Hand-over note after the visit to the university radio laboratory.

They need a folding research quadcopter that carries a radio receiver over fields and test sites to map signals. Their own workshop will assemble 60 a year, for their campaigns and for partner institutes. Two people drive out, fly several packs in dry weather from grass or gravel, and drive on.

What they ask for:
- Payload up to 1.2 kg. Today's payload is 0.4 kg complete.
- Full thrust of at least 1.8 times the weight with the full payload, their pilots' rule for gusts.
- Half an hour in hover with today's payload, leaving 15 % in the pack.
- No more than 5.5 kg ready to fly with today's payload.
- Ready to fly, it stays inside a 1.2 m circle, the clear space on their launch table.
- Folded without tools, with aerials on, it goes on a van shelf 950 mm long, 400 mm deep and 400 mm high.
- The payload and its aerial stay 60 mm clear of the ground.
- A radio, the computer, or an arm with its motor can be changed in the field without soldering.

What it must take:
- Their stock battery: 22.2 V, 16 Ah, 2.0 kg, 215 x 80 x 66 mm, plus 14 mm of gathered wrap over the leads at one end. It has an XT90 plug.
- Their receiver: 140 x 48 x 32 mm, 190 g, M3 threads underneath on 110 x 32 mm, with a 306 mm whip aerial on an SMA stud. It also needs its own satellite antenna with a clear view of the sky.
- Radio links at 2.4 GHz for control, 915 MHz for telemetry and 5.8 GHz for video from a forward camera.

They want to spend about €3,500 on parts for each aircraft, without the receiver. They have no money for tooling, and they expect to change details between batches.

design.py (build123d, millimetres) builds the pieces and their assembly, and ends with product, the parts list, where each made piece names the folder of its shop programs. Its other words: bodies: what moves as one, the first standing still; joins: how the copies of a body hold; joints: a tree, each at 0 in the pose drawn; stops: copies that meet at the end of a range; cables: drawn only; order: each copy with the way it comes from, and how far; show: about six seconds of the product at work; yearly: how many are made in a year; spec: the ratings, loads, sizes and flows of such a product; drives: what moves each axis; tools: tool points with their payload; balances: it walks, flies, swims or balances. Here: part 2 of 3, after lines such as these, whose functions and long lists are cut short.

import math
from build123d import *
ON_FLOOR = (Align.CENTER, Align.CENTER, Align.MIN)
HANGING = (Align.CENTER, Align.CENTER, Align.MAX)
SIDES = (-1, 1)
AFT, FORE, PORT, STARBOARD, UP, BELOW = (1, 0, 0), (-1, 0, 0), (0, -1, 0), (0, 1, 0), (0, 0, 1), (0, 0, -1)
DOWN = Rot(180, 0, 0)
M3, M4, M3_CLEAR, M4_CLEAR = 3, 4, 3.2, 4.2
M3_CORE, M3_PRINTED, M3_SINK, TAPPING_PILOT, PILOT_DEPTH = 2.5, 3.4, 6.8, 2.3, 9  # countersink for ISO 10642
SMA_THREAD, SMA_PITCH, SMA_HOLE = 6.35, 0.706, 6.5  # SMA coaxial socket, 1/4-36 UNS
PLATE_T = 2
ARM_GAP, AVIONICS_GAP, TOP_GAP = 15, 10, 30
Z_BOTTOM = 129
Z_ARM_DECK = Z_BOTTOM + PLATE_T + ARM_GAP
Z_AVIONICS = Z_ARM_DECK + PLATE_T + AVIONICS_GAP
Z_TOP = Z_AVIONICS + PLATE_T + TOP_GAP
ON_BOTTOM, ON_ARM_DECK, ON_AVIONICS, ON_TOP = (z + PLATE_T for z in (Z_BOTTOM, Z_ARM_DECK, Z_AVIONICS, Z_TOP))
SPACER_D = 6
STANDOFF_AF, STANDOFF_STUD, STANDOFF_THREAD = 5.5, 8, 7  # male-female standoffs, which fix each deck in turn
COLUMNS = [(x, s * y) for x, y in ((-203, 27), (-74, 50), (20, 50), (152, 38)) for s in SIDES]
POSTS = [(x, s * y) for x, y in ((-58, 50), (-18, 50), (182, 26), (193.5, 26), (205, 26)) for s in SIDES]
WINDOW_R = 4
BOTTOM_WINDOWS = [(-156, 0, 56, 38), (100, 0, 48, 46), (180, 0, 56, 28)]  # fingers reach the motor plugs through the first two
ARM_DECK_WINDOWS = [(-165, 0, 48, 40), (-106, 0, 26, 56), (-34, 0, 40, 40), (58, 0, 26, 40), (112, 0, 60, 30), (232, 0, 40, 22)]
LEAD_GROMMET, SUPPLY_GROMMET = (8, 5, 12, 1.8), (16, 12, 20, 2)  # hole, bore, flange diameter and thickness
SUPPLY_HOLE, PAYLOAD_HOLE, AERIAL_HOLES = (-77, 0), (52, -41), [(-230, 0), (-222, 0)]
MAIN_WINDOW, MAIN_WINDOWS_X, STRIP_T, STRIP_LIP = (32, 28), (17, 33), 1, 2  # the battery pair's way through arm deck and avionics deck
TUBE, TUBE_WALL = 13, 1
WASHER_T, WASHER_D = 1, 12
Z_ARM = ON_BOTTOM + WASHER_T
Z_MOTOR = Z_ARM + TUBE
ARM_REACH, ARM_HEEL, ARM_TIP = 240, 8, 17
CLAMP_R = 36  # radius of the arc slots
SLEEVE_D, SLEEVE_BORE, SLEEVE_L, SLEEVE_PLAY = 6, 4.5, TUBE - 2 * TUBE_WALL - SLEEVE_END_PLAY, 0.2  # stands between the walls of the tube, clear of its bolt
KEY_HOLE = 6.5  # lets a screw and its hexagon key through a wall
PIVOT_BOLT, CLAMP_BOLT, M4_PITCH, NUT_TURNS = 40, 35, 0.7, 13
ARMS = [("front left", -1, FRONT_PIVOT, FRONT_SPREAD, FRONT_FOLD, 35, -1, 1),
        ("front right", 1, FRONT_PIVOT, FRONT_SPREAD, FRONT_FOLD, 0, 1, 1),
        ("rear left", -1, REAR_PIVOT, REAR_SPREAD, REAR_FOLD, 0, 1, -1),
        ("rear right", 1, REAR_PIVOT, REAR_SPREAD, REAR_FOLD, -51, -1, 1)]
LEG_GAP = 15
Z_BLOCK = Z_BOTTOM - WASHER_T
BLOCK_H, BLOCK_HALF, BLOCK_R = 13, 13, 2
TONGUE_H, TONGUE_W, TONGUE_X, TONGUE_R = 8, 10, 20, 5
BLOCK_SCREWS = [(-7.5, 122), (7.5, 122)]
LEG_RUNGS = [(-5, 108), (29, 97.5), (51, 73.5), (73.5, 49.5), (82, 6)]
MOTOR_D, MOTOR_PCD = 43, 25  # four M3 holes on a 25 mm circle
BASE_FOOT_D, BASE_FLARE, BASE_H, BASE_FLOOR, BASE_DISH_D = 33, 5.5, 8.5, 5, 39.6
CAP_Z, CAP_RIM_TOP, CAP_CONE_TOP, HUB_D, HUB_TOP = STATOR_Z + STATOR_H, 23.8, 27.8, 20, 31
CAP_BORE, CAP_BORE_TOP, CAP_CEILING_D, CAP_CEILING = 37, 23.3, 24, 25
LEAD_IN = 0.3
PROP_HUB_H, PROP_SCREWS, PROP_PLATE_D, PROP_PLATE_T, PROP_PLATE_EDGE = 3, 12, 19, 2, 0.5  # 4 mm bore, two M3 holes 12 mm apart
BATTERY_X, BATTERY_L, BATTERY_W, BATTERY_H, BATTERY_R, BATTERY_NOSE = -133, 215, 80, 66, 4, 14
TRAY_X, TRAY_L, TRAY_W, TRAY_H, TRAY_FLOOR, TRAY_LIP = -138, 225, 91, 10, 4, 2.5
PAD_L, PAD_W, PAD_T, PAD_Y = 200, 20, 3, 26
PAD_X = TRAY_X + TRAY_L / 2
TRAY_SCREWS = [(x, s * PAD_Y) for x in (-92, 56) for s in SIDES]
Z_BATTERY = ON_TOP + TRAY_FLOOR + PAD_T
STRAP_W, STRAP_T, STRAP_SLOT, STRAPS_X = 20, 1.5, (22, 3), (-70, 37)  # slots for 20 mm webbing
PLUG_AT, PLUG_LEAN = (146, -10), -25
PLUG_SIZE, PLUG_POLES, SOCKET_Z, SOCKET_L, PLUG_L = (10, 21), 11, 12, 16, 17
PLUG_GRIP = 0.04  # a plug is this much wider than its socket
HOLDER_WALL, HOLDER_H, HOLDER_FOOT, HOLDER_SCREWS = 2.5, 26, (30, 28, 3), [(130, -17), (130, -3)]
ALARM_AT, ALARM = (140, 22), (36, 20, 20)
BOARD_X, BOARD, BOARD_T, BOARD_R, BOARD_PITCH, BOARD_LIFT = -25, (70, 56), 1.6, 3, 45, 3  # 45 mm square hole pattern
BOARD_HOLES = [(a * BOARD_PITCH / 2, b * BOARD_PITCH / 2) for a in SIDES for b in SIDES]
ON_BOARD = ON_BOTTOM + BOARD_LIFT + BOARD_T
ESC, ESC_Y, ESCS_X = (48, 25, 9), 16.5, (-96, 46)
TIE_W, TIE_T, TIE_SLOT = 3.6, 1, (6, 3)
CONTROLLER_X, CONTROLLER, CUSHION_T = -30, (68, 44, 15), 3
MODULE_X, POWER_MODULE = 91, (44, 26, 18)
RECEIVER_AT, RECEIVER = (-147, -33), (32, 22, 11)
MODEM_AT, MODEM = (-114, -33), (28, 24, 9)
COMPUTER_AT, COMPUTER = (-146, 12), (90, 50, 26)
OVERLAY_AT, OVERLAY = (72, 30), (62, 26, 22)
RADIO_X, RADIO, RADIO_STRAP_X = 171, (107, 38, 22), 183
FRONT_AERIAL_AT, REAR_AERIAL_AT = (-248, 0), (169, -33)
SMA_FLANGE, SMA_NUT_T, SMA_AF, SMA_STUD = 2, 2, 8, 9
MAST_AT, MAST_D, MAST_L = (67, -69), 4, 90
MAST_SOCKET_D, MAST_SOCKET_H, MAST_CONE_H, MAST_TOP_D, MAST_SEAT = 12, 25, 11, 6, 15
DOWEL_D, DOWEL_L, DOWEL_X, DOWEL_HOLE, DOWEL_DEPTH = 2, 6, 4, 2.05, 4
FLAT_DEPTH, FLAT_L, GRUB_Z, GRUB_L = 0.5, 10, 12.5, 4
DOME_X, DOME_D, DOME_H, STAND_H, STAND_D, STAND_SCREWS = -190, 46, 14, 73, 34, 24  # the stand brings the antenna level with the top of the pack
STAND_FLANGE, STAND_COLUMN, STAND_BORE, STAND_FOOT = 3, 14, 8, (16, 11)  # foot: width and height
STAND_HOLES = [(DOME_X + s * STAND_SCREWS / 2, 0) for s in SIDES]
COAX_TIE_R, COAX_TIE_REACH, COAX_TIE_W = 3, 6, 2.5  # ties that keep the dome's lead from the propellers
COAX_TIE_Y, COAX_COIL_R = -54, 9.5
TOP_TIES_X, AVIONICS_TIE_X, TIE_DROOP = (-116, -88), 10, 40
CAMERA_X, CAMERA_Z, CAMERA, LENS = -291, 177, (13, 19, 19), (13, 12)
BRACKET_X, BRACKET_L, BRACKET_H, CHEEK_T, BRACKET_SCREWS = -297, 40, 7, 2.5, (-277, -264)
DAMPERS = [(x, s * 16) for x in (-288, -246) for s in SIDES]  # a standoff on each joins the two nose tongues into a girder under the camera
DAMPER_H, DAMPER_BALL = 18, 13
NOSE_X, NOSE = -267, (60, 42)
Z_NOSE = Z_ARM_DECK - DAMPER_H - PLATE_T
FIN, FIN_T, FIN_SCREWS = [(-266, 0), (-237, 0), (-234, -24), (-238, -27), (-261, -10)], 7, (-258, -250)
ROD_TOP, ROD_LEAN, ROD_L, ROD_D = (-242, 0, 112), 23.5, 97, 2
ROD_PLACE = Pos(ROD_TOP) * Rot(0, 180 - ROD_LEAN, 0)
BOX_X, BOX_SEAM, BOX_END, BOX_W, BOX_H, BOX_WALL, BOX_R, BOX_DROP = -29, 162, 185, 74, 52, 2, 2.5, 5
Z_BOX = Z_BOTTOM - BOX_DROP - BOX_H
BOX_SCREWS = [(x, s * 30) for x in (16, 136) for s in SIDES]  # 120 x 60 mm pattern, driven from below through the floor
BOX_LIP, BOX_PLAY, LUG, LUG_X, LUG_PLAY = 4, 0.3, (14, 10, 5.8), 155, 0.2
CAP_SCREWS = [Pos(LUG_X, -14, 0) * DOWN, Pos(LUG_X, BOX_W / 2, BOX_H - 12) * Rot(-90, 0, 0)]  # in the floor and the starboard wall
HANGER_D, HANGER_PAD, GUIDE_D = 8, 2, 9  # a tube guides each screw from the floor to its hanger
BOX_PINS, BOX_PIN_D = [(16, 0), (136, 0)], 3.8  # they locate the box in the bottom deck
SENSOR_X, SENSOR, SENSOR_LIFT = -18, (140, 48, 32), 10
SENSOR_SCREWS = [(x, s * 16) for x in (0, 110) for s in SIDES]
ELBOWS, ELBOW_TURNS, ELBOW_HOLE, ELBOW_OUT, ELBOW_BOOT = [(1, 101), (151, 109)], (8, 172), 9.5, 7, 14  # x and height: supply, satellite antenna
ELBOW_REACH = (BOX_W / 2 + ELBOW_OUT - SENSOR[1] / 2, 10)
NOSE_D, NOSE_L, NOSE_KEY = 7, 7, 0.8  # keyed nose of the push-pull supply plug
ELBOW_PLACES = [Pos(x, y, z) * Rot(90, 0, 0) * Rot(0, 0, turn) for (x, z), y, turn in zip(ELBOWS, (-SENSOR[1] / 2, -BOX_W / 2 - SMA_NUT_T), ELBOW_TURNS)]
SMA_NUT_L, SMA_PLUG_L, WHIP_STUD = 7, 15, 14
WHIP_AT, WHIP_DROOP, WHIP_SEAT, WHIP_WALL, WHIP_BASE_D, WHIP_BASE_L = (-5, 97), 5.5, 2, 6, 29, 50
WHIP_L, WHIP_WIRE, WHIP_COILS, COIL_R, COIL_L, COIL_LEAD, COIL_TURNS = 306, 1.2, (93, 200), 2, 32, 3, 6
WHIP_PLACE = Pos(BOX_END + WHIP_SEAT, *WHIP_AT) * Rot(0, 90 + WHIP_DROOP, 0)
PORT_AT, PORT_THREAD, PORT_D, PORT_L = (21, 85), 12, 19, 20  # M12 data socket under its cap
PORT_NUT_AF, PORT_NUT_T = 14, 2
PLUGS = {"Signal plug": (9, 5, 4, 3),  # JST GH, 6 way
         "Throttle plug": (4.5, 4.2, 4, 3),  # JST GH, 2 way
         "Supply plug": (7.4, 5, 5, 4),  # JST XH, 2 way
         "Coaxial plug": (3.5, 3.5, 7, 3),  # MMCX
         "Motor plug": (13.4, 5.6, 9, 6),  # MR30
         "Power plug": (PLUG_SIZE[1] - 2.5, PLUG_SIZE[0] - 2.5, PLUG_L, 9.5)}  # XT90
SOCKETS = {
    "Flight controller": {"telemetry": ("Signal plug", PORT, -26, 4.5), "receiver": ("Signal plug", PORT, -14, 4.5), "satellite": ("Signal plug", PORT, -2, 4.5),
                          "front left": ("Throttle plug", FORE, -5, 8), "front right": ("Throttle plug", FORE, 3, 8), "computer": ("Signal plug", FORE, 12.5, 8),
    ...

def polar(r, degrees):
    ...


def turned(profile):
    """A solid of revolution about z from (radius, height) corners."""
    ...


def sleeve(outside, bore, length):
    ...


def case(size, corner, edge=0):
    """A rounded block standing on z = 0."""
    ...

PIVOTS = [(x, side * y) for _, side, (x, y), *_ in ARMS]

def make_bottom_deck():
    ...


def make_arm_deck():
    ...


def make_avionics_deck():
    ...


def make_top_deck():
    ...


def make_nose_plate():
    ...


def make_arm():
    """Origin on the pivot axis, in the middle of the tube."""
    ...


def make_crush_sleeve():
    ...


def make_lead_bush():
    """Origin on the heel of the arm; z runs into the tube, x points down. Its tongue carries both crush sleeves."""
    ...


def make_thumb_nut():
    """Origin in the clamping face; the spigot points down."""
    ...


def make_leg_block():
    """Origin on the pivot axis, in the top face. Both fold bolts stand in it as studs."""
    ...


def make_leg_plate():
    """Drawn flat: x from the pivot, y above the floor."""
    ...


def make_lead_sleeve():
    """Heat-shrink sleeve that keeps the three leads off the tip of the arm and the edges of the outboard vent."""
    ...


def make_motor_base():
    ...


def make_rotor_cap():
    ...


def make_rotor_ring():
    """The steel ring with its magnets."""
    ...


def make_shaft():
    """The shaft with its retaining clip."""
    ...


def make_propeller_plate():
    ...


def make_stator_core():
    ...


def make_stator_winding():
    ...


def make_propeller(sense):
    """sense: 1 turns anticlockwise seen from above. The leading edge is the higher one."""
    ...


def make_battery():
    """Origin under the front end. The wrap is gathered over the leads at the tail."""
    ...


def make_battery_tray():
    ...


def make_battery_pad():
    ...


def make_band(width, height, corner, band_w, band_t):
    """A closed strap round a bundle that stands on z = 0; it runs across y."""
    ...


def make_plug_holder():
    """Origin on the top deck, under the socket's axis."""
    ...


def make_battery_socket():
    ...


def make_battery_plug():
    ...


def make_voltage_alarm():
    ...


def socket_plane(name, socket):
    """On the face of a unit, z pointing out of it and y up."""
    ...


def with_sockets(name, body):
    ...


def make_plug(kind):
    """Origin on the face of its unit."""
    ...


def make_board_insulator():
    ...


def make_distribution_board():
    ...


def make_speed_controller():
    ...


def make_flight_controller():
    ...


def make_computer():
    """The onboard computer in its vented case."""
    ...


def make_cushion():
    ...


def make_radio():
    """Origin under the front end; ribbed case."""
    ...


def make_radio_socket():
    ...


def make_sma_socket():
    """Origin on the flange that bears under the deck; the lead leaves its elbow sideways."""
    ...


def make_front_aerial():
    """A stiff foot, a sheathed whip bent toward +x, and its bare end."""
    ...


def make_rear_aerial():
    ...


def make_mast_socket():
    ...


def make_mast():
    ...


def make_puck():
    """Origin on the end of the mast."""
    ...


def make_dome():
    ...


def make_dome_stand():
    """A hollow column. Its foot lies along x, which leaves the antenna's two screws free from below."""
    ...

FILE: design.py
def make_camera_bracket():
    """Origin on the avionics deck, on the keel line."""
    width, axis_z = CAMERA[1] + 2 * CHEEK_T, CAMERA_Z - ON_AVIONICS
    with BuildPart() as bracket:
        with BuildSketch(Plane.XZ) as side:
            Polygon((BRACKET_X, 0), (BRACKET_X + BRACKET_L, 0), (BRACKET_X + BRACKET_L, BRACKET_H + 4), (CAMERA_X + 12, BRACKET_H + 4),
                    (CAMERA_X + 5, axis_z + 5), (BRACKET_X, axis_z + 5), align=None)
            fillet(side.vertices().group_by(Axis.Y)[-1], 4)
            with Locations((CAMERA_X, axis_z)):
                Circle(1.1, mode=Mode.SUBTRACT)
        extrude(amount=width / 2, both=True)
        with Locations((BRACKET_X, 0, BRACKET_H)):
            Box(2 * (CAMERA_X - BRACKET_X) + CAMERA[0] + 3, CAMERA[1], 2 * axis_z, align=ON_FLOOR, mode=Mode.SUBTRACT)
        with Locations((BRACKET_X, 0, BRACKET_H + 4)):
            Box(2 * BRACKET_L, CAMERA[1], 2 * axis_z, align=ON_FLOOR, mode=Mode.SUBTRACT)
        with Locations(*[(x, 0) for x in BRACKET_SCREWS]):
            Cylinder(TAPPING_PILOT / 2, PILOT_DEPTH, align=ON_FLOOR, mode=Mode.SUBTRACT)
    return bracket.part


def make_camera():
    with BuildPart() as camera:
        Box(*CAMERA)
        fillet(camera.edges().filter_by(Axis.X), 2)
        with BuildSketch(Plane.YZ.offset(-CAMERA[0] / 2)):
            Circle(LENS[0] / 2)
        extrude(amount=-LENS[1])
        chamfer(camera.edges().group_by(Axis.X)[0], 1)
        with Locations(*[Location((0, s * CAMERA[1] / 2, 0), (90, 0, 0)) for s in SIDES]):
            Cylinder(1, 9, mode=Mode.SUBTRACT)
    return with_sockets("Camera", camera.part)


def make_damper():
    with BuildPart() as damper:
        Cylinder(3, DAMPER_H, align=ON_FLOOR)
        with Locations((0, 0, DAMPER_H - DAMPER_BALL / 2 - 0.5)):
            Sphere(DAMPER_BALL / 2)
        with Locations((0, 0, 0), (0, 0, DAMPER_H)):
            Cylinder(M3 / 2, 14, mode=Mode.SUBTRACT)
    return damper.part


def make_aerial_fin():
    """Origin under the nose plate, on the keel line."""
    with BuildPart() as fin:
        with BuildSketch(Plane.XZ) as side:
            Polygon(*FIN, align=None)
            fillet(side.vertices().filter_by(lambda v: v.Y < -1), 1.5)
        extrude(amount=FIN_T / 2, both=True)
        with Locations(*[(x, 0) for x in FIN_SCREWS]):
            Cylinder(TAPPING_PILOT / 2, PILOT_DEPTH, align=HANGING, mode=Mode.SUBTRACT)
        with Locations(Pos(0, 0, -Z_NOSE) * ROD_PLACE):
            Cylinder(ROD_D / 2 + 0.1, 30, align=ON_FLOOR, mode=Mode.SUBTRACT)
        with Locations((ROD_TOP[0] - 0.5, 0, 0)):
            Cylinder(1.6, Z_NOSE - ROD_TOP[2] + 1, align=HANGING, mode=Mode.SUBTRACT)
    return fin.part


# Payload: the box, its cap and the sensor have their origin under the box, at x = 0
def box_section(less=0):
    with BuildSketch() as section:
        with Locations((0, BOX_H / 2)):
            RectangleRounded(BOX_W - 2 * less, BOX_H - 2 * less, max(BOX_R - less, 0.5))
    return Plane.YZ * section.sketch


def make_payload_box():
    outside, inside, seat = box_section(), box_section(BOX_WALL), BOX_H - BOX_WALL - HANGER_PAD
    with BuildPart() as box:
        extrude(Pos(BOX_X, 0, 0) * outside, amount=BOX_SEAM - BOX_X, dir=(1, 0, 0))
        fillet(box.edges().group_by(Axis.X)[0], 1.5)
        extrude(Pos(BOX_X + BOX_WALL, 0, 0) * inside, amount=BOX_SEAM - BOX_X, dir=(1, 0, 0), mode=Mode.SUBTRACT)
        with BuildSketch():
            with Locations(*BOX_SCREWS):
                Circle(GUIDE_D / 2)
            with Locations(*[(x, math.copysign(BOX_W / 2 - BOX_WALL - 1, y)) for x, y in BOX_SCREWS]):
                Rectangle(GUIDE_D / 2, 3)
        extrude(amount=BOX_H)
        with Locations(*[(x, y, BOX_H) for x, y in BOX_SCREWS]):
            Cylinder(HANGER_D / 2, BOX_DROP, align=ON_FLOOR)
            Cylinder(M3_PRINTED / 2, 2 * BOX_DROP, mode=Mode.SUBTRACT)
        with Locations(*BOX_SCREWS):
            Cylinder(KEY_HOLE / 2, seat, align=ON_FLOOR, mode=Mode.SUBTRACT)
        with Locations(*[(x, y, seat) for x, y in BOX_SCREWS]):
            Cone(M3_PRINTED / 2 + 0.5, M3_PRINTED / 2, 0.5, align=ON_FLOOR, mode=Mode.SUBTRACT)
        with Locations(*[(x, y, BOX_H) for x, y in BOX_PINS]):
            Cone(HANGER_D / 2, BOX_PIN_D / 2, BOX_DROP - 1, align=ON_FLOOR)
            Cylinder(BOX_PIN_D / 2, BOX_DROP + PLATE_T, align=ON_FLOOR)
        chamfer(box.edges().group_by(Axis.Z)[-1], 0.8)
        with Locations(*SENSOR_SCREWS):
            Cylinder(4.5, SENSOR_LIFT, align=ON_FLOOR)
            Cylinder(M3_PRINTED / 2, SENSOR_LIFT, align=ON_FLOOR, mode=Mode.SUBTRACT)
            Cylinder(6.4 / 2, 2, align=ON_FLOOR, mode=Mode.SUBTRACT)
        with Locations(*CAP_SCREWS):
            Cylinder(M3_CLEAR / 2, BOX_WALL, align=HANGING, mode=Mode.SUBTRACT)
        for (x, z), d in zip(ELBOWS, (ELBOW_HOLE, SMA_HOLE)):
            with Locations(Location((x, -BOX_W / 2, z - Z_BOX), (90, 0, 0))):
                Cylinder(d / 2, 2 * BOX_WALL + 1, mode=Mode.SUBTRACT)
        with Locations(*[(BOX_X, y, BOX_H / 2) for y in range(-24, 25, 8)]):
            Box(2 * BOX_WALL + 1, 3, 28, mode=Mode.SUBTRACT)  # cooling slots in the front end
    return box.part


def make_payload_cap():
    outside, inside = box_section(), box_section(BOX_WALL)
    lip, throat = box_section(BOX_WALL + BOX_PLAY), box_section(2 * BOX_WALL)
    with BuildPart() as cap:
        extrude(Pos(BOX_SEAM, 0, 0) * outside, amount=BOX_END - BOX_SEAM, dir=(1, 0, 0))
        fillet(cap.edges().group_by(Axis.X)[-1], 1.5)
        extrude(Pos(BOX_SEAM, 0, 0) * lip, amount=BOX_LIP, dir=(-1, 0, 0))
        chamfer(cap.edges().group_by(Axis.X)[0], 0.4)
        extrude(Pos(BOX_SEAM + BOX_WALL, 0, 0) * inside, amount=BOX_END - BOX_SEAM - 2 * BOX_WALL, dir=(1, 0, 0), mode=Mode.SUBTRACT)
        extrude(Pos(BOX_SEAM, 0, 0) * throat, amount=2 * BOX_LIP, dir=(1, 0, 0), both=True, mode=Mode.SUBTRACT)
        with Locations(*[at * Pos(2, 0, -BOX_WALL - LUG_PLAY) for at in CAP_SCREWS]):
            Box(*LUG, align=HANGING)
        with Locations(*CAP_SCREWS):
            Cylinder(TAPPING_PILOT / 2, PILOT_DEPTH, align=HANGING, mode=Mode.SUBTRACT)
        with Locations(Pos(0, 0, -Z_BOX) * WHIP_PLACE):
            Cylinder(WHIP_BASE_D / 2, WHIP_WALL, align=HANGING)
            Cylinder(SMA_HOLE / 2, WHIP_WALL, align=HANGING, mode=Mode.SUBTRACT)
        with Locations(Location((BOX_END, PORT_AT[0], PORT_AT[1] - Z_BOX), (0, 90, 0))):
            Cylinder(PORT_THREAD / 2 + 0.2, 2 * BOX_WALL + 1, mode=Mode.SUBTRACT)
    return cap.part


def supply_nose(less=0):
    with BuildSketch() as nose:
        Circle((NOSE_D - less) / 2)
        with Locations((0, (NOSE_D - less) / 2)):
            Rectangle(NOSE_D, 2 * NOSE_KEY, mode=Mode.SUBTRACT)
    return nose.sketch


def make_sensor():
    mouth = Pos(0, 0, -Z_BOX) * ELBOW_PLACES[0] * supply_nose(PLUG_GRIP)
    with BuildPart() as sensor:
        with Locations((SENSOR_X, 0, SENSOR_LIFT)):
            Box(*SENSOR, align=(Align.MIN, Align.CENTER, Align.MIN))
        fillet(sensor.edges().filter_by(Axis.X), 2)
        with Locations(*[(SENSOR_X + SENSOR[0] / 2, y, SENSOR_LIFT + SENSOR[2]) for y in range(-15, 16, 5)]):
            Box(SENSOR[0], 2.5, 6, mode=Mode.SUBTRACT)
        extrude(mouth, amount=NOSE_L, dir=STARBOARD, mode=Mode.SUBTRACT)
        with Locations(*[(x, y, SENSOR_LIFT) for x, y in SENSOR_SCREWS]):
            Cylinder(M3 / 2, 8, align=ON_FLOOR, mode=Mode.SUBTRACT)
    return with_sockets("Radio sensor", sensor.part)


def elbow_head(reach, shank_d):
    """An elbow plug's shank, head and boot; the lead leaves along +x."""
    with BuildPart() as head:
        Cylinder(shank_d / 2, reach, align=ON_FLOOR)
        with Locations((0, 0, reach)):
            Sphere(5.5)
        with BuildSketch(Plane.YZ):
            with Locations((0, reach)):
                Circle(3)
        extrude(amount=ELBOW_BOOT)
    return head.part


def make_supply_elbow():
    """Origin on the sensor's side. It latches when pushed in, and lets go when its head is pulled."""
    head, nose = elbow_head(ELBOW_REACH[0], ELBOW_HOLE - 0.7), supply_nose()
    with BuildPart() as elbow:
        add(head)
        extrude(nose, amount=NOSE_L, dir=BELOW)
    return elbow.part


def make_elbow():
    """Origin on the panel nut. The coupling nut turns by itself, outside the box."""
    head = elbow_head(ELBOW_REACH[1], SMA_AF - 0.5)
    with BuildPart() as elbow:
        add(head)
        with BuildSketch():
            RegularPolygon(SMA_AF / 2, 6, major_radius=False)
        extrude(amount=SMA_NUT_L - 2)
        Cylinder(SMA_THREAD / 2, SMA_STUD - SMA_NUT_T + 1, align=ON_FLOOR, mode=Mode.SUBTRACT)
    return elbow.part


def make_whip_plug():
    """Origin in the mouth of the coupling nut."""
    with BuildPart() as plug:
        with BuildSketch():
            RegularPolygon(SMA_AF / 2, 6, major_radius=False)
        extrude(amount=SMA_NUT_L + 1)
        Cylinder(2, SMA_PLUG_L, align=ON_FLOOR)
        Cylinder(SMA_THREAD / 2, SMA_NUT_L, align=ON_FLOOR, mode=Mode.SUBTRACT)
    return plug.part


def make_whip_base():
    """Origin on the face that bears on the payload cap."""
    r, stud = WHIP_BASE_D / 2, -WHIP_STUD
    with BuildPart() as base:
        with BuildSketch(Plane.XZ):
            with BuildLine():
                Polyline((3.5, 28), (3.5, WHIP_BASE_L - 8), (1.3, WHIP_BASE_L), (0, WHIP_BASE_L), (0, stud), (SMA_THREAD / 2, stud), (SMA_THREAD / 2, 0), (r, 0), (r, 6))
                Spline((r, 6), (9, 13), (3.5, 28), tangents=[(-1, 0.8), (0, 1)])
            make_face()
        revolve(axis=Axis.Z)
    return base.part


def make_whip_wire():
    """A steel wire with two phasing coils and a tip cap."""
    rise = COIL_L - 2 * COIL_LEAD
    with BuildPart() as coil:
        with BuildLine() as path:
            Helix(rise / COIL_TURNS, rise, COIL_R, center=(0, 0, COIL_LEAD))
        with BuildSketch(Plane(path.line @ 0, z_dir=path.line % 0)):
            Circle(WHIP_WIRE / 2)
        sweep(path=path.line, is_frenet=True)
        for on_axis, on_coil in ((Vector(), path.line @ 0), (Vector(0, 0, COIL_L), path.line @ 1)):
            with Locations(on_axis, on_coil):
                Sphere(0.6 * WHIP_WIRE)
            with BuildSketch(Plane(on_axis, z_dir=on_coil - on_axis)):
                Circle(0.48 * WHIP_WIRE)
            extrude(amount=(on_coil - on_axis).length)
    with BuildPart() as whip:
        for start, end in zip((WHIP_BASE_L, *(z + COIL_L for z in WHIP_COILS)), (*WHIP_COILS, WHIP_L - 1)):
            with Locations((0, 0, start)):
                Cylinder(WHIP_WIRE / 2, end - start, align=ON_FLOOR)
        with Locations(*[(0, 0, z) for z in WHIP_COILS]):
            add(coil.part)
        with Locations((0, 0, WHIP_L)):
            Cylinder(1.3, 12, align=HANGING)
    return whip.part


def make_data_port():
    with BuildPart() as port:
        Cylinder(PORT_D / 2, PORT_L, align=ON_FLOOR)
        chamfer(port.edges().group_by(Axis.Z)[-1], 2.5)
        with Locations((0, 0, 7)):
            with PolarLocations(PORT_D / 2 + 0.6, 10):
                Cylinder(1.5, PORT_L, align=ON_FLOOR, mode=Mode.SUBTRACT)
        Cylinder(PORT_THREAD / 2, 8, align=HANGING)
    return port.part


# Standard parts
def make_button_screw(d, length):
    head, height, key = {3: (5.7, 1.65, 2), 4: (7.6, 2.2, 2.5)}[d]
    with BuildPart() as screw:
        with BuildSketch(Plane.XZ):
            with BuildLine():
                Polyline((0.2 * head, height), (0, height), (0, -length), (0.38 * d, -length), (d / 2, 0.12 * d - length), (d / 2, 0), (head / 2, 0), (head / 2, 0.15 * height))
                RadiusArc((head / 2, 0.15 * height), (0.2 * head, height), -0.55 * head)
            make_face()
        revolve(axis=Axis.Z)
        with BuildSketch(Plane.XY.offset(height)):
            RegularPolygon(key / 2, 6, major_radius=False)
        extrude(amount=-0.6 * height, mode=Mode.SUBTRACT)
    return screw.part


def make_socket_screw(d, length, head, height, key):
    with BuildPart() as screw:
        Cylinder(d / 2, length, align=HANGING)
        if height:
            Cylinder(head / 2, height, align=ON_FLOOR)
        with BuildSketch(Plane.XY.offset(height)):
            RegularPolygon(key / 2, 6, major_radius=False)
        extrude(amount=-0.6 * d, mode=Mode.SUBTRACT)
    return screw.part


def make_countersunk_screw(length):
    with BuildPart() as screw:
        Cylinder(M3 / 2, length, align=HANGING)
        Cone(M3 / 2, 3.36, 1.86, align=HANGING)
        with BuildSketch():
            RegularPolygon(1, 6, major_radius=False)
        extrude(amount=-1.5, mode=Mode.SUBTRACT)
    return screw.part


def make_tapping_screw(length):
    return turned([(0, -length), (0.3, -length), (1.45, 2.3 - length), (1.45, 0), (2.75, 0), (2.75, 1.4), (1.8, 2.4), (0, 2.4)])


def make_nut(d, across, height, collar=0):
    with BuildPart() as nut:
        with BuildSketch():
            RegularPolygon(across / 2, 6, major_radius=False)
        extrude(amount=height)
        if collar:
            Cylinder(0.47 * across, height + collar, align=ON_FLOOR)
        Hole(d / 2)
    return nut.part


def make_grommet(hole, bore, outside, flange):
    """Origin in the underside of the deck."""
    with BuildPart() as grommet:
        with Locations((0, 0, -flange), (0, 0, PLATE_T)):
            Cylinder(outside / 2, flange, align=ON_FLOOR)
        fillet(grommet.edges().filter_by(GeomType.CIRCLE), 0.4 * flange)
        Cylinder(hole / 2, PLATE_T, align=ON_FLOOR)
        Hole(bore / 2)
    return grommet.part


def make_edge_strip(window=MAIN_WINDOW):
    """Channel section laid round a window; origin in the underside of the deck."""
    with BuildPart() as strip:
        with BuildSketch(Plane.XY.offset(-STRIP_T), Plane.XY.offset(PLATE_T)):
            RectangleRounded(*[s + 2 * STRIP_LIP for s in window], WINDOW_R + STRIP_LIP)
        extrude(amount=STRIP_T)
        with BuildSketch():
            RectangleRounded(*window, WINDOW_R)
        extrude(amount=PLATE_T)
        with BuildSketch():
            RectangleRounded(*[s - 2 * STRIP_T for s in window], WINDOW_R - STRIP_T)
        extrude(amount=PLATE_T + STRIP_T, both=True, mode=Mode.SUBTRACT)
    return strip.part


def make_coax_tie():
    """Origin in what it is tied to; the lead lies toward +x."""
    with BuildPart() as band:
        with BuildSketch():
            with Locations((COAX_TIE_REACH / 2, 0)):
                SlotCenterToCenter(COAX_TIE_REACH, 2 * (COAX_TIE_R + TIE_T))
                SlotCenterToCenter(COAX_TIE_REACH, 2 * COAX_TIE_R, mode=Mode.SUBTRACT)
        extrude(amount=COAX_TIE_W / 2, both=True)
        with Locations((COAX_TIE_REACH + COAX_TIE_R + 2, 0)):
            Box(3.5, 4, 4.5)
    return band.part


def make_standoff(length):
    """Origin in the face that seats; the stud points down."""
    with BuildPart() as standoff:
        with BuildSketch():
            RegularPolygon(STANDOFF_AF / 2, 6, major_radius=False)
        extrude(amount=length)
        Cylinder(M3 / 2, STANDOFF_STUD, align=HANGING)
        chamfer(standoff.edges().group_by(Axis.Z)[0], LEAD_IN)
        with Locations((0, 0, length)):
            Hole(M3 / 2, STANDOFF_THREAD)
    return standoff.part


def make_thumb_screw():
    return turned([(0, -8), (1.5, -8), (1.5, 0), (3, 0), (3, 5), (5.7, 5), (6, 5.3), (6, 7.2), (5.7, 7.5), (0, 7.5)])


# Where the copies stand
arm_at = [Pos(*pivot) * Rot(0, 0, side * spread) for pivot, (_, side, _, spread, *_) in zip(PIVOTS, ARMS)]
motor_at = [at * Pos(ARM_REACH, 0, Z_MOTOR) for at in arm_at]
rotor_at = [at * Rot(0, 0, arm[5]) for at, arm in zip(motor_at, ARMS)]
WASHERS = [(x, z) for z in (Z_BLOCK, ON_BOTTOM, Z_MOTOR) for x in (0, CLAMP_R)] + [(0, ON_ARM_DECK)]
Z_NUT = ON_ARM_DECK + WASHER_T
PLUG_PLACE = Pos(*PLUG_AT, ON_TOP) * Rot(0, PLUG_LEAN, 0)
ESC_PLACES = [(x, s * ESC_Y) for x in ESCS_X for s in SIDES]
Z_CONTROLLER = ON_AVIONICS + CUSHION_T
Z_PUCK = ON_ARM_DECK + MAST_SOCKET_H - MAST_SEAT + MAST_L
PORT_PLACE = Pos(BOX_END, *PORT_AT) * Rot(0, 90, 0)
WHIP_PLUG_PLACE = WHIP_PLACE * Pos(0, 0, -WHIP_WALL - SMA_NUT_T) * DOWN
DOME_SOCKET_PLACE = Pos(ELBOWS[1][0], BOX_WALL - BOX_W / 2, ELBOWS[1][1]) * Rot(90, 0, 0)
COAX_TIES = [Pos(x, COAX_TIE_Y, z + PLATE_T / 2) * Rot(droop, 0, 0) * Plane((0, 0, 0), x_dir=PORT, z_dir=AFT).location
             for x, z, droop in [*[(x, Z_TOP, TIE_DROOP) for x in TOP_TIES_X], (AVIONICS_TIE_X, Z_AVIONICS, -TIE_DROOP)]]
UNIT_AT = {"Flight controller-1": Pos(CONTROLLER_X, 0, Z_CONTROLLER), "Power module-1": Pos(MODULE_X, 0, ON_AVIONICS), "Onboard computer-1": Pos(*COMPUTER_AT, ON_AVIONICS),
           "Video overlay-1": Pos(*OVERLAY_AT, ON_AVIONICS), "Data radio-1": Pos(RADIO_X, 0, ON_ARM_DECK), "Telemetry radio-1": Pos(*MODEM_AT, ON_AVIONICS),
           "Receiver-1": Pos(*RECEIVER_AT, ON_AVIONICS), "Camera-1": Pos(CAMERA_X, 0, CAMERA_Z), "Radio sensor-1": Pos(0, 0, Z_BOX),
           **{f"Speed controller-{k}": Pos(x, y, ON_BOTTOM) * Rot(0, 0, 180 * (x < 0)) for k, (x, y) in enumerate(ESC_PLACES, 1)}}
# Every plug: (unit, socket) -> (kind, place)
PLUGGED = {(copy, socket): (kind, at * socket_plane(name, socket).location)
           for copy, at in UNIT_AT.items() for name in [copy.rsplit("-", 1)[0]] for socket, (kind, *_) in SOCKETS[name].items()}


def plug_places(kind):
    return [at for its_kind, at in PLUGGED.values() if its_kind == kind]


def on_leg(x, z, side):
    """On the outer face of a leg plate, z pointing away from it."""
    return Pos(x, side * (LEG_GAP / 2 + PLATE_T), z) * Rot(-90 * side, 0, 0)


def leg_screws(arm):
    """The screws of one leg, first on the side without the thumb screw."""
    knob = arm[7]
    return [on_leg(x, z, -knob) for x, z in BLOCK_SCREWS + LEG_RUNGS] + [on_leg(x, z, knob) for x, z in BLOCK_SCREWS + LEG_RUNGS[1:]]


def points(places, z, turn=Rot(0, 0, 0)):
    return [Pos(x, y, z) * turn for x, y in places]


if __name__ == "__main__":
    screw = {length: make_button_screw(M3, length) for length in (6, 8, 10, 12, 14, 16)}
    camera_screw, grub_screw = make_socket_screw(2, 6, 3.8, 2, 1.5), make_socket_screw(M3, GRUB_L, 0, 0, 1.5)
    pivot_bolt, clamp_bolt, tapping_screw, thumb_screw = make_button_screw(M4, PIVOT_BOLT), make_button_screw(M4, CLAMP_BOLT), make_tapping_screw(9.5), make_thumb_screw()
    pivot_nut, lock_nut, sma_nut = make_nut(M4, 7, 3.2, 1.8), make_nut(M3, 5.5, 2.4, 1.6), make_nut(SMA_THREAD, SMA_AF, SMA_NUT_T)
    post, tray_screw = sleeve(SPACER_D, M3, ARM_GAP), make_countersunk_screw(12)
    middle_spacer, standoff, board_spacer = make_standoff(AVIONICS_GAP), make_standoff(TOP_GAP), sleeve(SPACER_D, M3_CLEAR, BOARD_LIFT)
    washer, plug = sleeve(WASHER_D, 4.3, WASHER_T), {kind: make_plug(kind) for kind in PLUGS}
    lead_grommet, supply_grommet, edge_strip, coax_tie = make_grommet(*LEAD_GROMMET), make_grommet(*SUPPLY_GROMMET), make_edge_strip(), make_coax_tie()
    arm, crush_sleeve, thumb_nut, leg_block, leg_plate = make_arm(), make_crush_sleeve(), make_thumb_nut(), make_leg_block(), make_leg_plate()
    base, core, winding, cap, ring = make_motor_base(), make_stator_core(), make_stator_winding(), make_rotor_cap(), make_rotor_ring()
    shaft, plate = make_shaft(), make_propeller_plate()
    propeller = {sense: make_propeller(sense) for sense in SIDES}
    strap = make_band(BATTERY_W, Z_BATTERY + BATTERY_H - Z_TOP, BATTERY_R, STRAP_W, STRAP_T)
    radio_strap = make_band(RADIO[1], RADIO[2] + PLATE_T, 1.5, STRAP_W, 1)
    tie = make_band(2 * ESC_Y + ESC[1], ESC[2] + PLATE_T, 2, TIE_W, TIE_T)
    pad, esc, damper, sma_socket, radio_socket = make_battery_pad(), make_speed_controller(), make_damper(), make_sma_socket(), make_radio_socket()
    bush, lead_sleeve = make_lead_bush(), make_lead_sleeve()
    module, receiver = with_sockets("Power module", case(POWER_MODULE, 1, 0.8)), with_sockets("Receiver", case(RECEIVER, 7, 4))
    modem, overlay = with_sockets("Telemetry radio", case(MODEM, 2, 1)), with_sockets("Video overlay", case(OVERLAY, 3, 1.5))
    board_holes = [(BOARD_X + x, y) for x, y in BOARD_HOLES]
    aerials = [FRONT_AERIAL_AT, REAR_AERIAL_AT]
    assembly = Compound(children=[
        Pos(0, 0, Z_BOTTOM) * make_bottom_deck(),  # Bottom deck-1
        Pos(0, 0, Z_ARM_DECK) * make_arm_deck(),  # Arm deck-1
        Pos(0, 0, Z_AVIONICS) * make_avionics_deck(),  # Avionics deck-1
        Pos(0, 0, Z_TOP) * make_top_deck(),  # Top deck-1
        *[at * post for at in points(COLUMNS + POSTS + BOX_SCREWS, ON_BOTTOM)],  # Deck post
        *[at * screw[8] for at in points(COLUMNS + POSTS, Z_BOTTOM, DOWN) + points(POSTS + BOX_SCREWS, ON_ARM_DECK)],  # Deck screw
        *[at * lead_grommet for at in (Pos(*PAYLOAD_HOLE, Z_BOTTOM), Pos(*AERIAL_HOLES[0], Z_ARM_DECK), Pos(*AERIAL_HOLES[1], Z_AVIONICS))],  # Lead grommet
        *[Pos(*SUPPLY_HOLE, z) * supply_grommet for z in (Z_ARM_DECK, Z_AVIONICS)],  # Supply grommet
        *[Pos(x, 0, z) * edge_strip for x, z in zip(MAIN_WINDOWS_X, (Z_ARM_DECK, Z_AVIONICS))],  # Edge strip
        Pos(BOTTOM_WINDOWS[0][0], 0, Z_BOTTOM) * make_edge_strip(BOTTOM_WINDOWS[0][2:]),  # Front bottom strip-1
        Pos(BOTTOM_WINDOWS[1][0], 0, Z_BOTTOM) * make_edge_strip(BOTTOM_WINDOWS[1][2:]),  # Rear bottom strip-1
        Pos(ARM_DECK_WINDOWS[0][0], 0, Z_ARM_DECK) * make_edge_strip(ARM_DECK_WINDOWS[0][2:]),  # Front arm deck strip-1
        Pos(ARM_DECK_WINDOWS[4][0], 0, Z_ARM_DECK) * make_edge_strip(ARM_DECK_WINDOWS[4][2:]),  # Rear arm deck strip-1
        *[at * middle_spacer for at in points(COLUMNS + DAMPERS, ON_ARM_DECK)],  # Middle spacer
        *[at * standoff for at in points(COLUMNS, ON_AVIONICS)],  # Standoff
        *[at * screw[8] for at in points(COLUMNS, ON_TOP)],  # Column screw
        *[at * Pos(0, 0, Z_ARM + TUBE / 2) * arm for at in arm_at],  # Arm
        *[at * Pos(x, 0, Z_ARM + TUBE_WALL + SLEEVE_L) * DOWN * crush_sleeve for at in arm_at for x in (0, CLAMP_R)],  # Crush sleeve
        *[at * Pos(-ARM_HEEL, 0, Z_ARM + TUBE / 2) * Rot(0, 90, 0) * bush for at in arm_at],  # Lead bush
        *[at * Pos(x, 0, z) * washer for at in arm_at for x, z in WASHERS],  # Friction washer
        *[at * Pos(0, 0, Z_BLOCK - BLOCK_H) * DOWN * pivot_bolt for at in arm_at],  # Pivot bolt
        *[at * Pos(CLAMP_R, 0, Z_BLOCK - TONGUE_H) * DOWN * clamp_bolt for at in arm_at],  # Clamp bolt
        *[at * Pos(0, 0, Z_NUT) * pivot_nut for at in arm_at],  # Pivot nut
        *[at * Pos(CLAMP_R, 0, ON_ARM_DECK) * thumb_nut for at in arm_at],  # Thumb nut
        *[at * Pos(0, 0, Z_BLOCK) * leg_block for at in arm_at],  # Leg block
        *[at * Pos(0, y, 0) * Rot(90, 0, 0) * leg_plate for at in arm_at for y in (-LEG_GAP / 2, LEG_GAP / 2 + PLATE_T)],  # Leg plate
        *[at * Pos(x, LEG_GAP / 2, z) * Rot(90, 0, 0) * post for at in arm_at for x, z in LEG_RUNGS],  # Leg spacer
        *[at * place * screw[8] for at, row in zip(arm_at, ARMS) for place in leg_screws(row)],  # Leg screw
        *[at * on_leg(*LEG_RUNGS[0], row[7]) * thumb_screw for at, row in zip(arm_at, ARMS)],  # Leg thumb screw
        *[at * base for at in motor_at],  # Motor base
        *[at * Pos(s * MOTOR_PCD / 2, 0, -TUBE_WALL) * DOWN * screw[6] for at in motor_at for s in SIDES],  # Motor screw
        *[at * lead_sleeve for at in motor_at],  # Lead sleeve
        *[at * core for at in motor_at],  # Stator core
        *[at * winding for at in motor_at],  # Stator winding
        *[at * cap for at in rotor_at],  # Rotor cap
        *[at * ring for at in rotor_at],  # Rotor ring
        *[at * shaft for at in rotor_at],  # Motor shaft
        *[at * Pos(0, 0, HUB_TOP) * propeller[-1] for at, row in zip(rotor_at, ARMS) if row[6] < 0],  # Clockwise propeller
        *[at * Pos(0, 0, HUB_TOP) * propeller[1] for at, row in zip(rotor_at, ARMS) if row[6] > 0],  # Anticlockwise propeller
        *[at * Pos(0, 0, HUB_TOP + PROP_HUB_H) * plate for at in rotor_at],  # Propeller plate
        *[at * Pos(s * PROP_SCREWS / 2, 0, HUB_TOP + PROP_HUB_H + PROP_PLATE_T) * screw[10] for at in rotor_at for s in SIDES],  # Propeller screw
        Pos(BOARD_X, 0, ON_BOTTOM) * make_board_insulator(),  # Board insulator-1
        Pos(BOARD_X, 0, ON_BOTTOM + BOARD_LIFT) * make_distribution_board(),  # Distribution board-1
        *[at * board_spacer for at in points(board_holes, ON_BOTTOM)],  # Board spacer
        *[at * screw[12] for at in points(board_holes, Z_BOTTOM, DOWN)],  # Board screw
        *[at * lock_nut for at in points(board_holes, ON_BOARD)],  # Board nut
        *[UNIT_AT[f"Speed controller-{k + 1}"] * esc for k in range(len(ARMS))],  # Speed controller
        *[Pos(x, 0, Z_BOTTOM) * tie for x in ESCS_X],  # Cable tie
        Pos(CONTROLLER_X, 0, ON_AVIONICS) * make_cushion(),  # Controller cushion-1
        UNIT_AT["Flight controller-1"] * make_flight_controller(),  # Flight controller-1
        UNIT_AT["Power module-1"] * module,  # Power module-1
        UNIT_AT["Receiver-1"] * receiver,  # Receiver-1
        UNIT_AT["Telemetry radio-1"] * modem,  # Telemetry radio-1
        UNIT_AT["Onboard computer-1"] * make_computer(),  # Onboard computer-1
        UNIT_AT["Video overlay-1"] * overlay,  # Video overlay-1
        UNIT_AT["Data radio-1"] * make_radio(),  # Data radio-1
        *[at * plug["Signal plug"] for at in plug_places("Signal plug")],  # Signal plug
        *[at * plug["Throttle plug"] for at in plug_places("Throttle plug")],  # Throttle plug
        *[at * plug["Supply plug"] for at in plug_places("Supply plug")],  # Supply plug
        *[at * plug["Coaxial plug"] for at in plug_places("Coaxial plug")],  # Coaxial plug
        *[at * plug["Motor plug"] for at in plug_places("Motor plug")],  # Motor plug
        *[at * plug["Power plug"] for at in plug_places("Power plug")],  # Power plug
        *[Pos(RADIO_X + RADIO[0], y, ON_ARM_DECK + z) * Rot(0, 90, 0) * radio_socket for y, z in ((-12, 15), (3, 16), (3, 6))],  # Radio socket
        Pos(RADIO_STRAP_X, 0, Z_ARM_DECK) * radio_strap,  # Radio strap-1
        *[at * sma_socket for at in points(aerials, Z_AVIONICS) + [DOME_SOCKET_PLACE]],  # Aerial socket
        *[at * sma_nut for at in points(aerials, ON_AVIONICS) + [WHIP_PLACE * Pos(0, 0, -WHIP_WALL - SMA_NUT_T), DOME_SOCKET_PLACE * Pos(0, 0, BOX_WALL)]],  # Aerial nut
        Pos(*FRONT_AERIAL_AT, ON_AVIONICS + SMA_NUT_T) * Rot(0, 0, 180) * make_front_aerial(),  # Front aerial-1
        Pos(*REAR_AERIAL_AT, ON_AVIONICS + SMA_NUT_T) * make_rear_aerial(),  # Rear aerial-1
        Pos(*MAST_AT, ON_ARM_DECK) * make_mast_socket(),  # Mast socket-1
        Pos(*MAST_AT, Z_ARM_DECK) * DOWN * screw[8],  # Mast screw-1
        Pos(*MAST_AT, ON_ARM_DECK) * Pos(DOWEL_X, 0, DOWEL_DEPTH - DOWEL_L) * turned([(0, 0), (DOWEL_D / 2, 0), (DOWEL_D / 2, DOWEL_L), (0, DOWEL_L)]),  # Mast dowel-1
        Pos(*MAST_AT, ON_ARM_DECK) * Pos(FLAT_DEPTH - MAST_D / 2 - GRUB_L, 0, GRUB_Z) * Rot(0, -90, 0) * grub_screw,  # Grub screw-1
        Pos(*MAST_AT, Z_PUCK - MAST_L) * make_mast(),  # Mast-1
        Pos(*MAST_AT, Z_PUCK) * make_puck(),  # Satellite receiver-1
        Pos(DOME_X, 0, ON_TOP) * make_dome_stand(),  # Dome stand-1
        Pos(DOME_X, 0, ON_TOP + STAND_H) * make_dome(),  # Dome antenna-1
        *[Pos(DOME_X, s * STAND_SCREWS / 2, ON_TOP + STAND_H - STAND_FLANGE) * DOWN * screw[8] for s in SIDES],  # Dome screw
        *[at * tapping_screw for at in points(STAND_HOLES, Z_TOP, DOWN)],  # Stand screw
        *[at * coax_tie for at in COAX_TIES],  # Coax tie
        Pos(0, 0, ON_AVIONICS) * make_camera_bracket(),  # Camera bracket-1
        UNIT_AT["Camera-1"] * make_camera(),  # Camera-1
        *[Pos(CAMERA_X, s * (CAMERA[1] / 2 + CHEEK_T), CAMERA_Z) * Rot(-90 * s, 0, 0) * camera_screw for s in SIDES],  # Camera screw
        *[Pos(x, 0, Z_AVIONICS) * DOWN * tapping_screw for x in BRACKET_SCREWS],  # Bracket screw
        *[at * damper for at in points(DAMPERS, Z_ARM_DECK - DAMPER_H)],  # Damper
        *[at * screw[8] for at in points(DAMPERS, ON_AVIONICS) + points(DAMPERS, Z_NOSE, DOWN)],  # Damper screw
        Pos(NOSE_X, 0, Z_NOSE) * make_nose_plate(),  # Nose plate-1
        Pos(0, 0, Z_NOSE) * make_aerial_fin(),  # Aerial fin-1
        *[Pos(x, 0, Z_NOSE + PLATE_T) * tapping_screw for x in FIN_SCREWS],  # Fin screw

        ROD_PLACE * Pos(0, 0, 1) * turned([(0, 0), (ROD_D / 2, 0), (ROD_D / 2, ROD_L), (0, ROD_L)]),  # Receiver aerial-1
        Pos(0, 0, ON_TOP) * make_battery_tray(),  # Battery tray-1
        *[at * tray_screw for at in points(TRAY_SCREWS, ON_TOP + TRAY_FLOOR - 0.04)],  # Tray screw
        *[at * lock_nut for at in points(TRAY_SCREWS, Z_TOP, DOWN)],  # Tray nut
        *[Pos(PAD_X, s * PAD_Y, ON_TOP + TRAY_FLOOR) * pad for s in SIDES],  # Battery pad
        Pos(BATTERY_X, 0, Z_BATTERY) * make_battery(),  # Battery-1
        *[Pos(x, 0, Z_TOP) * strap for x in STRAPS_X],  # Battery strap
        Pos(*PLUG_AT, ON_TOP) * make_plug_holder(),  # Plug holder-1
        *[at * tapping_screw for at in points(HOLDER_SCREWS, Z_TOP, DOWN)],  # Holder screw
        PLUG_PLACE * Pos(0, 0, SOCKET_Z) * make_battery_socket(),  # Battery socket-1
        PLUG_PLACE * Pos(0, 0, SOCKET_Z + SOCKET_L) * make_battery_plug(),  # Battery plug-1
        Pos(*ALARM_AT, ON_TOP) * make_voltage_alarm(),  # Voltage alarm-1
        Pos(0, 0, Z_BOX) * make_payload_box(),  # Payload box-1
        Pos(0, 0, Z_BOX) * make_payload_cap(),  # Payload cap-1
        *[Pos(0, 0, Z_BOX) * at * tapping_screw for at in CAP_SCREWS],  # Cap screw
        *[at * screw[16] for at in points(BOX_SCREWS, Z_BOX + BOX_H - BOX_WALL - HANGER_PAD, DOWN)],  # Payload screw
        UNIT_AT["Radio sensor-1"] * make_sensor(),  # Radio sensor-1
        *[at * screw[14] for at in points(SENSOR_SCREWS, Z_BOX + 2, DOWN)],  # Sensor screw
        ELBOW_PLACES[0] * make_supply_elbow(),  # Supply elbow-1
        ELBOW_PLACES[1] * make_elbow(),  # Elbow plug-1
        WHIP_PLUG_PLACE * make_whip_plug(),  # Whip plug-1
        WHIP_PLACE * make_whip_base(),  # Whip base-1
        WHIP_PLACE * make_whip_wire(),  # Whip wire-1
        PORT_PLACE * make_data_port(),  # Data port-1
        PORT_PLACE * Pos(0, 0, -BOX_WALL - PORT_NUT_T) * make_nut(PORT_THREAD, PORT_NUT_AF, PORT_NUT_T),  # Port nut-1
    ])


def made(folder, material, finish, **more):
    return {"folder": folder, "material": material, "finish": finish, **more}


def unit(name, material, finish, grams, **more):
    return {"bought": name, "material": material, "finish": finish, "grams": grams, **more}


def thread(d, pitch, start, end, male=False):
    return {"male": male, "d": d, "pitch": pitch, "from": list(start), "to": list(end)}


def round_spacer(length):
    return unit(f"aluminium round spacer M3 x {length}, threaded, outside 6", "aluminium", "plain aluminium", round(0.06 * length, 2),
                threads=[thread(M3, 0.5, (0, 0, 0), (0, 0, length))])


def stud_standoff(length):
    return unit(f"male-female hexagon standoff M3 x {length} + {STANDOFF_STUD}, 5.5 across flats, aluminium", "aluminium", "plain aluminium", round(0.07 * length, 2),
                threads=[thread(M3, 0.5, (0, 0, 0), (0, 0, -STANDOFF_STUD), True), thread(M3, 0.5, (0, 0, length), (0, 0, length - STANDOFF_THREAD))])


def copies(name, count, group=0):
    """The names of the group-th run of count copies."""
    return [f"{name}-{group * count + k + 1}" for k in range(count)]


def xyz(place, point=(0, 0, 0)):
    return [round(v, 3) for v in (place * Pos(*point)).position]


def way(place, direction):
    return [round(v, 5) for v in (place * Pos(*direction)).position - place.position]


def put(names, direction=(0, 0, 1), travel=60):
    return {"put": [names] if isinstance(names, str) else names, "from": list(direction), "travel": travel}


def plug_name(key):
    kind = PLUGGED[key][0]
    return f"{kind}-{[other for other in PLUGGED if PLUGGED[other][0] == kind].index(key) + 1}"


def plug_in(copy, *sockets):
    """The steps that push plugs into a unit: those named, or all."""
    return [put(plug_name(key), way(at, UP), PLUGS[kind][3] + 1) for key, (kind, at) in PLUGGED.items() if key[0] == copy and (key[1] in sockets or not sockets)]


CARBON, PHENOLIC = "carbon fibre", "phenolic laminate"
ALLOY, BLACK, BLUE, WEAVE = "aluminium 6061-T6", "black plastic", "#4f9fd8 plastic", "#22252a plastic"
MOTOR = "brushless outrunner motor 3512, 400 KV, 43 mm, shaft 4, balanced, 16 A continuous, 27 A for 10 s"
WHIP, DATA_RADIO = "collinear whip aerial 306 mm on a conical base, 1/4-36 stud", "video and data radio 5.8 GHz, 9 to 30 V 8 W, ribbed case"
PIECES = {
    "Bottom deck": made("bottom_deck", CARBON, WEAVE),
    "Arm deck": made("arm_deck", CARBON, WEAVE),
    "Avionics deck": made("avionics_deck", PHENOLIC, WEAVE),
    "Top deck": made("top_deck", PHENOLIC, WEAVE),
    "Nose plate": made("nose_plate", PHENOLIC, WEAVE),
    "Leg plate": made("leg_plate", PHENOLIC, WEAVE),
    "Mast": made("mast", ALLOY, "black anodised"),
    "Arm": made("arm", ALLOY, "black anodised"),
    "Crush sleeve": made("crush_sleeve", ALLOY, "aluminium"),
    "Thumb nut": made("thumb_nut", ALLOY, "aluminium"),
    "Leg block": made("leg_block", ALLOY, "aluminium"),
    "Propeller plate": made("propeller_plate", ALLOY, "red anodised"),
    "Mast socket": made("mast_socket", ALLOY, "aluminium"),
    "Battery tray": made("battery_tray", "PA12", BLUE),
    "Payload box": made("payload_box", "PA12", BLUE),
    "Payload cap": made("payload_cap", "PA12", BLUE),
    "Plug holder": made("plug_holder", "PA12", BLACK),
    "Aerial fin": made("aerial_fin", "PA12", BLACK),
    "Dome stand": made("dome_stand", "PA12", "grey plastic"),
    "Camera bracket": made("camera_bracket", "PA12", "light grey plastic"),
    "Lead bush": made("lead_bush", "PA12", BLACK),
    "Battery pad": made("battery_pad", "foam", "black foam"),
    "Controller cushion": made("controller_cushion", "foam", "black foam"),
    "Board insulator": made("board_insulator", "PET", "white plastic"),
    "Distribution board": made("distribution_board", "FR4", BLACK),
    **{name: {"bought": size, **({"finish": "stainless steel"} if size.startswith("ISO") else {})} for name, size in {
        "Deck screw": "ISO7380 M3x8", "Leg screw": "ISO7380 M3x8", "Mast screw": "ISO7380 M3x8", "Damper screw": "ISO7380 M3x8",
        "Motor screw": "ISO7380 M3x6", "Propeller screw": "ISO7380 M3x10", "Board screw": "ISO7380 M3x12", "Tray screw": "ISO10642 M3x12",
        "Payload screw": "ISO7380 M3x16", "Sensor screw": "ISO7380 M3x14", "Dome screw": "ISO7380 M3x8", "Column screw": "ISO7380 M3x8",
        "Camera screw": "ISO4762 M2x6", "Pivot bolt": f"ISO7380 M4x{PIVOT_BOLT}", "Clamp bolt": f"ISO7380 M4x{CLAMP_BOLT}",
        "Grub screw": f"ISO4026 M3x{GRUB_L}", "Pivot nut": "ISO10511 M4", "Board nut": "ISO10511 M3", "Tray nut": "ISO10511 M3",
        "Bracket screw": "TAPPING 2.9x9.5", "Fin screw": "TAPPING 2.9x9.5", "Holder screw": "TAPPING 2.9x9.5", "Cap screw": "TAPPING 2.9x9.5", "Stand screw": "TAPPING 2.9x9.5",
        "Mast dowel": f"ISO2338 {DOWEL_D}x{DOWEL_L}"}.items()},
    "Deck post": round_spacer(ARM_GAP),
    "Leg spacer": round_spacer(LEG_GAP),
    "Standoff": stud_standoff(TOP_GAP),
    "Middle spacer": stud_standoff(AVIONICS_GAP),
    "Board spacer": unit("round spacer M3 x 3, bore 3.2, outside 6, nylon", "nylon", "white plastic", 0.07),
    "Friction washer": unit("plastic washer M4, 4.3 x 12 x 1, wide, nylon", "nylon", "white plastic", 0.11),
    "Leg thumb screw": unit("knurled thumb screw M3 x 8, with collar, head 12 x 7.5", "steel", "dark grey paint", 3.7, threads=[thread(M3, 0.5, (0, 0, 0), (0, 0, -8), True)]),
    "Lead sleeve": unit("heat-shrink sleeve 8 mm, adhesive lined", "plastic", BLACK, 0.1, flexible=True),
    "Motor plug": unit("MR30 motor plug, 3 poles, keyed, 30 A", "nylon", "#e0a81c plastic", 1.5),
    "Lead grommet": unit("rubber grommet for an 8 mm hole, 8 x 5, 2 mm panel", "rubber", "black rubber", 0.5, flexible=True),
    "Supply grommet": unit("rubber grommet for a 16 mm hole, 16 x 12, 2 mm panel", "rubber", "black rubber", 1.1, flexible=True),
    "Edge strip": unit("rubber grommet strip for a 2 mm panel, 113 long", "rubber", "black rubber", 1.1, flexible=True),
    **{f"{place} strip": unit(f"rubber grommet strip for a 2 mm panel, {length} long, for the {place.lower()} window", "rubber", "black rubber", grams, flexible=True)
       for place, length, grams in (("Front bottom", 181, 1.8), ("Rear bottom", 181, 1.8), ("Front arm deck", 169, 1.6), ("Rear arm deck", 173, 1.7))},
    "Motor base": unit(MOTOR, "aluminium", "red anodised", 20,
                       threads=[thread(M3, 0.5, (*polar(MOTOR_PCD / 2, angle), 0), (*polar(MOTOR_PCD / 2, angle), BASE_FLOOR)) for angle in range(0, 360, 90)]),
    "Stator core": unit(MOTOR, "electrical steel", "dark green paint", 40),
    "Stator winding": unit(MOTOR, "copper", "copper", 25),
    "Rotor cap": unit(MOTOR, "aluminium", "red anodised", 10,
                      threads=[thread(M3, 0.5, (s * PROP_SCREWS / 2, 0, HUB_TOP), (s * PROP_SCREWS / 2, 0, CAP_CEILING)) for s in SIDES]),
    "Rotor ring": unit(MOTOR, "steel", "blackened steel", 39),
    "Motor shaft": unit(MOTOR, "stainless steel", "stainless steel", 3.5),
    "Clockwise propeller": unit("carbon propeller 15 x 5.5 inch, clockwise", "carbon fibre", "#3a3a3c plastic", 21),
    "Anticlockwise propeller": unit("carbon propeller 15 x 5.5 inch, anticlockwise", "carbon fibre", "#3a3a3c plastic", 21),
    "Speed controller": unit("brushless speed controller 40 A, 6 cells, sleeved, with MR30 motor socket", "plastic", BLACK, 32),
    "Cable tie": unit("cable tie 3.6 x 200, nylon, 180 N", "nylon", BLACK, 0.9, flexible=True),
    "Coax tie": unit("cable tie 2.5 x 100, nylon, 80 N", "nylon", BLACK, 0.2, flexible=True),
    "Flight controller": unit("flight controller 5 V 2 W, with gyroscopes, accelerometers and barometer", "plastic", BLACK, 42),
    "Signal plug": unit("signal plug JST GH, 6 way", "nylon", "white plastic", 0.3),
    "Throttle plug": unit("signal plug JST GH, 2 way", "nylon", "white plastic", 0.1),
    "Supply plug": unit("supply plug JST XH, 2 way, 3 A", "nylon", "white plastic", 0.3),
    "Coaxial plug": unit("MMCX snap-on coaxial plug", "brass", "brass", 0.5),
    "Power plug": unit("XT90 plug, 90 A, 120 A for 10 s", "nylon", "#e0a81c plastic", 8),
    "Power module": unit("power module 6 cells 120 A, with voltage and current sensor, 5.3 V 3 A regulator and two XT90 sockets", "plastic", BLACK, 40),
    "Receiver": unit("radio control receiver 2.4 GHz, 5 V 0.5 W", "plastic", "white plastic", 12),
    "Telemetry radio": unit("telemetry radio 915 MHz, 5 V 0.5 W", "plastic", "#5c6c80 plastic", 12),
    "Onboard computer": unit("single-board computer 5 V 6 W, vented case", "plastic", BLACK, 70),
    "Video overlay": unit("video overlay and encoder 5 V 1.5 W", "plastic", BLACK, 24),
    "Data radio": unit(DATA_RADIO, "aluminium", "#3c4046 paint", 125),
    "Radio socket": unit(DATA_RADIO, "brass", "brass", 2.5),
    "Radio strap": unit("hook-and-loop strap 20 x 200", "webbing", "black fabric", 3, flexible=True),
    "Battery strap": unit("hook-and-loop strap 20 x 400", "webbing", "black fabric", 8, flexible=True),
    "Aerial socket": unit("SMA bulkhead socket, elbow, for RG178", "brass", "brass", 4, threads=[thread(SMA_THREAD, SMA_PITCH, (0, 0, 0), (0, 0, PLATE_T + SMA_STUD), True)]),
    "Aerial nut": unit("SMA panel nut 1/4-36", "brass", "brass", 0.4, threads=[thread(SMA_THREAD, SMA_PITCH, (0, 0, 0), (0, 0, SMA_NUT_T))]),
    "Front aerial": unit("flexible whip aerial 915 MHz, SMA", "plastic", BLACK, 12, threads=[thread(SMA_THREAD, SMA_PITCH, (0, 0, 0), (0, 0, SMA_STUD - SMA_NUT_T + 1))]),
    "Rear aerial": unit("sheathed collinear aerial 5.8 GHz, SMA", "plastic", "#2c3036 plastic", 22, threads=[thread(SMA_THREAD, SMA_PITCH, (0, 0, 0), (0, 0, SMA_STUD - SMA_NUT_T + 1))]),
    "Receiver aerial": unit("receiver aerial 2.4 GHz in a guide tube, 2 x 97", "plastic", "#e6d8c8 plastic", 0.5),
    "Satellite receiver": unit("satellite receiver and compass, 5 V 0.3 W, for a 4 mm mast with a flat", "plastic", "#34363a plastic", 24),
    "Dome antenna": unit("active satellite patch antenna, 46 mm dome", "plastic", "#45484e plastic", 32,
                         threads=[thread(M3, 0.5, (0, s * STAND_SCREWS / 2, 0), (0, s * STAND_SCREWS / 2, 8)) for s in SIDES]),
    "Camera": unit("video camera 19 mm, 5 to 30 V 1 W", "plastic", "#3a3c40 plastic", 9,
                   threads=[thread(2, 0.4, (0, s * CAMERA[1] / 2, 0), (0, s * (CAMERA[1] / 2 - 4.5), 0)) for s in SIDES]),
    "Damper": unit("rubber ball damper 13 x 18, two M3 inserts", "rubber", "black rubber", 2,
                   threads=[thread(M3, 0.5, (0, 0, 0), (0, 0, 7)), thread(M3, 0.5, (0, 0, DAMPER_H), (0, 0, DAMPER_H - 7))]),
    "Battery": unit("lithium polymer battery 6 cells 22.2 V 16 Ah 15 C, with balance lead", "lithium polymer", "#b9bcbe paint", 2000, inside=BLACK),
    "Battery socket": unit("XT90 battery socket, 90 A, 120 A for 10 s", "nylon", "#e0a81c plastic", 7),
    "Battery plug": unit("XT90 battery plug, 90 A, 120 A for 10 s, anti-spark", "nylon", "#e0a81c plastic", 8),
    "Voltage alarm": unit("low-voltage buzzer with 7-way balance socket", "plastic", "white plastic", 10),
    "Radio sensor": unit("software radio receiver with recorder, 9 to 30 V 6 W", "aluminium", "aluminium", 190,
                         threads=[thread(M3, 0.5, (x, y, SENSOR_LIFT), (x, y, SENSOR_LIFT + 8)) for x, y in SENSOR_SCREWS]),
    "Supply elbow": unit("keyed push-pull elbow plug, 2 poles, 3 A, with boot", "plastic", BLACK, 5),
    "Elbow plug": unit("SMA elbow plug with boot", "plastic", BLACK, 5, threads=[thread(SMA_THREAD, SMA_PITCH, (0, 0, 0), (0, 0, SMA_STUD - SMA_NUT_T + 1))]),
    "Whip plug": unit("SMA straight plug for RG178", "brass", "brass", 2.5, threads=[thread(SMA_THREAD, SMA_PITCH, (0, 0, 0), (0, 0, SMA_NUT_L))]),
    "Whip base": unit(WHIP, "plastic", "#2a2a2e plastic", 22, threads=[thread(SMA_THREAD, SMA_PITCH, (0, 0, 0), (0, 0, -WHIP_STUD), True)]),
    "Whip wire": unit(WHIP, "stainless steel", "stainless steel", 3),
    "Data port": unit("M12 panel socket with dust cap", "plastic", "#34343a plastic", 10, threads=[thread(PORT_THREAD, 1, (0, 0, 0), (0, 0, -8), True)]),
    "Port nut": unit("thin panel nut M12x1, hexagon 14, 2 thick, brass", "brass", "nickel", 1, threads=[thread(PORT_THREAD, 1, (0, 0, 0), (0, 0, PORT_NUT_T))]),
}

BODIES, JOINS, JOINTS, STOPS, DRIVES, CABLES = {"frame": ["Bottom deck-1"]}, [], [], [], [], []
FIT_LEGS, FIT_ARMS, CLAMP_ARMS, FIT_PROPELLERS = [], [], [], []
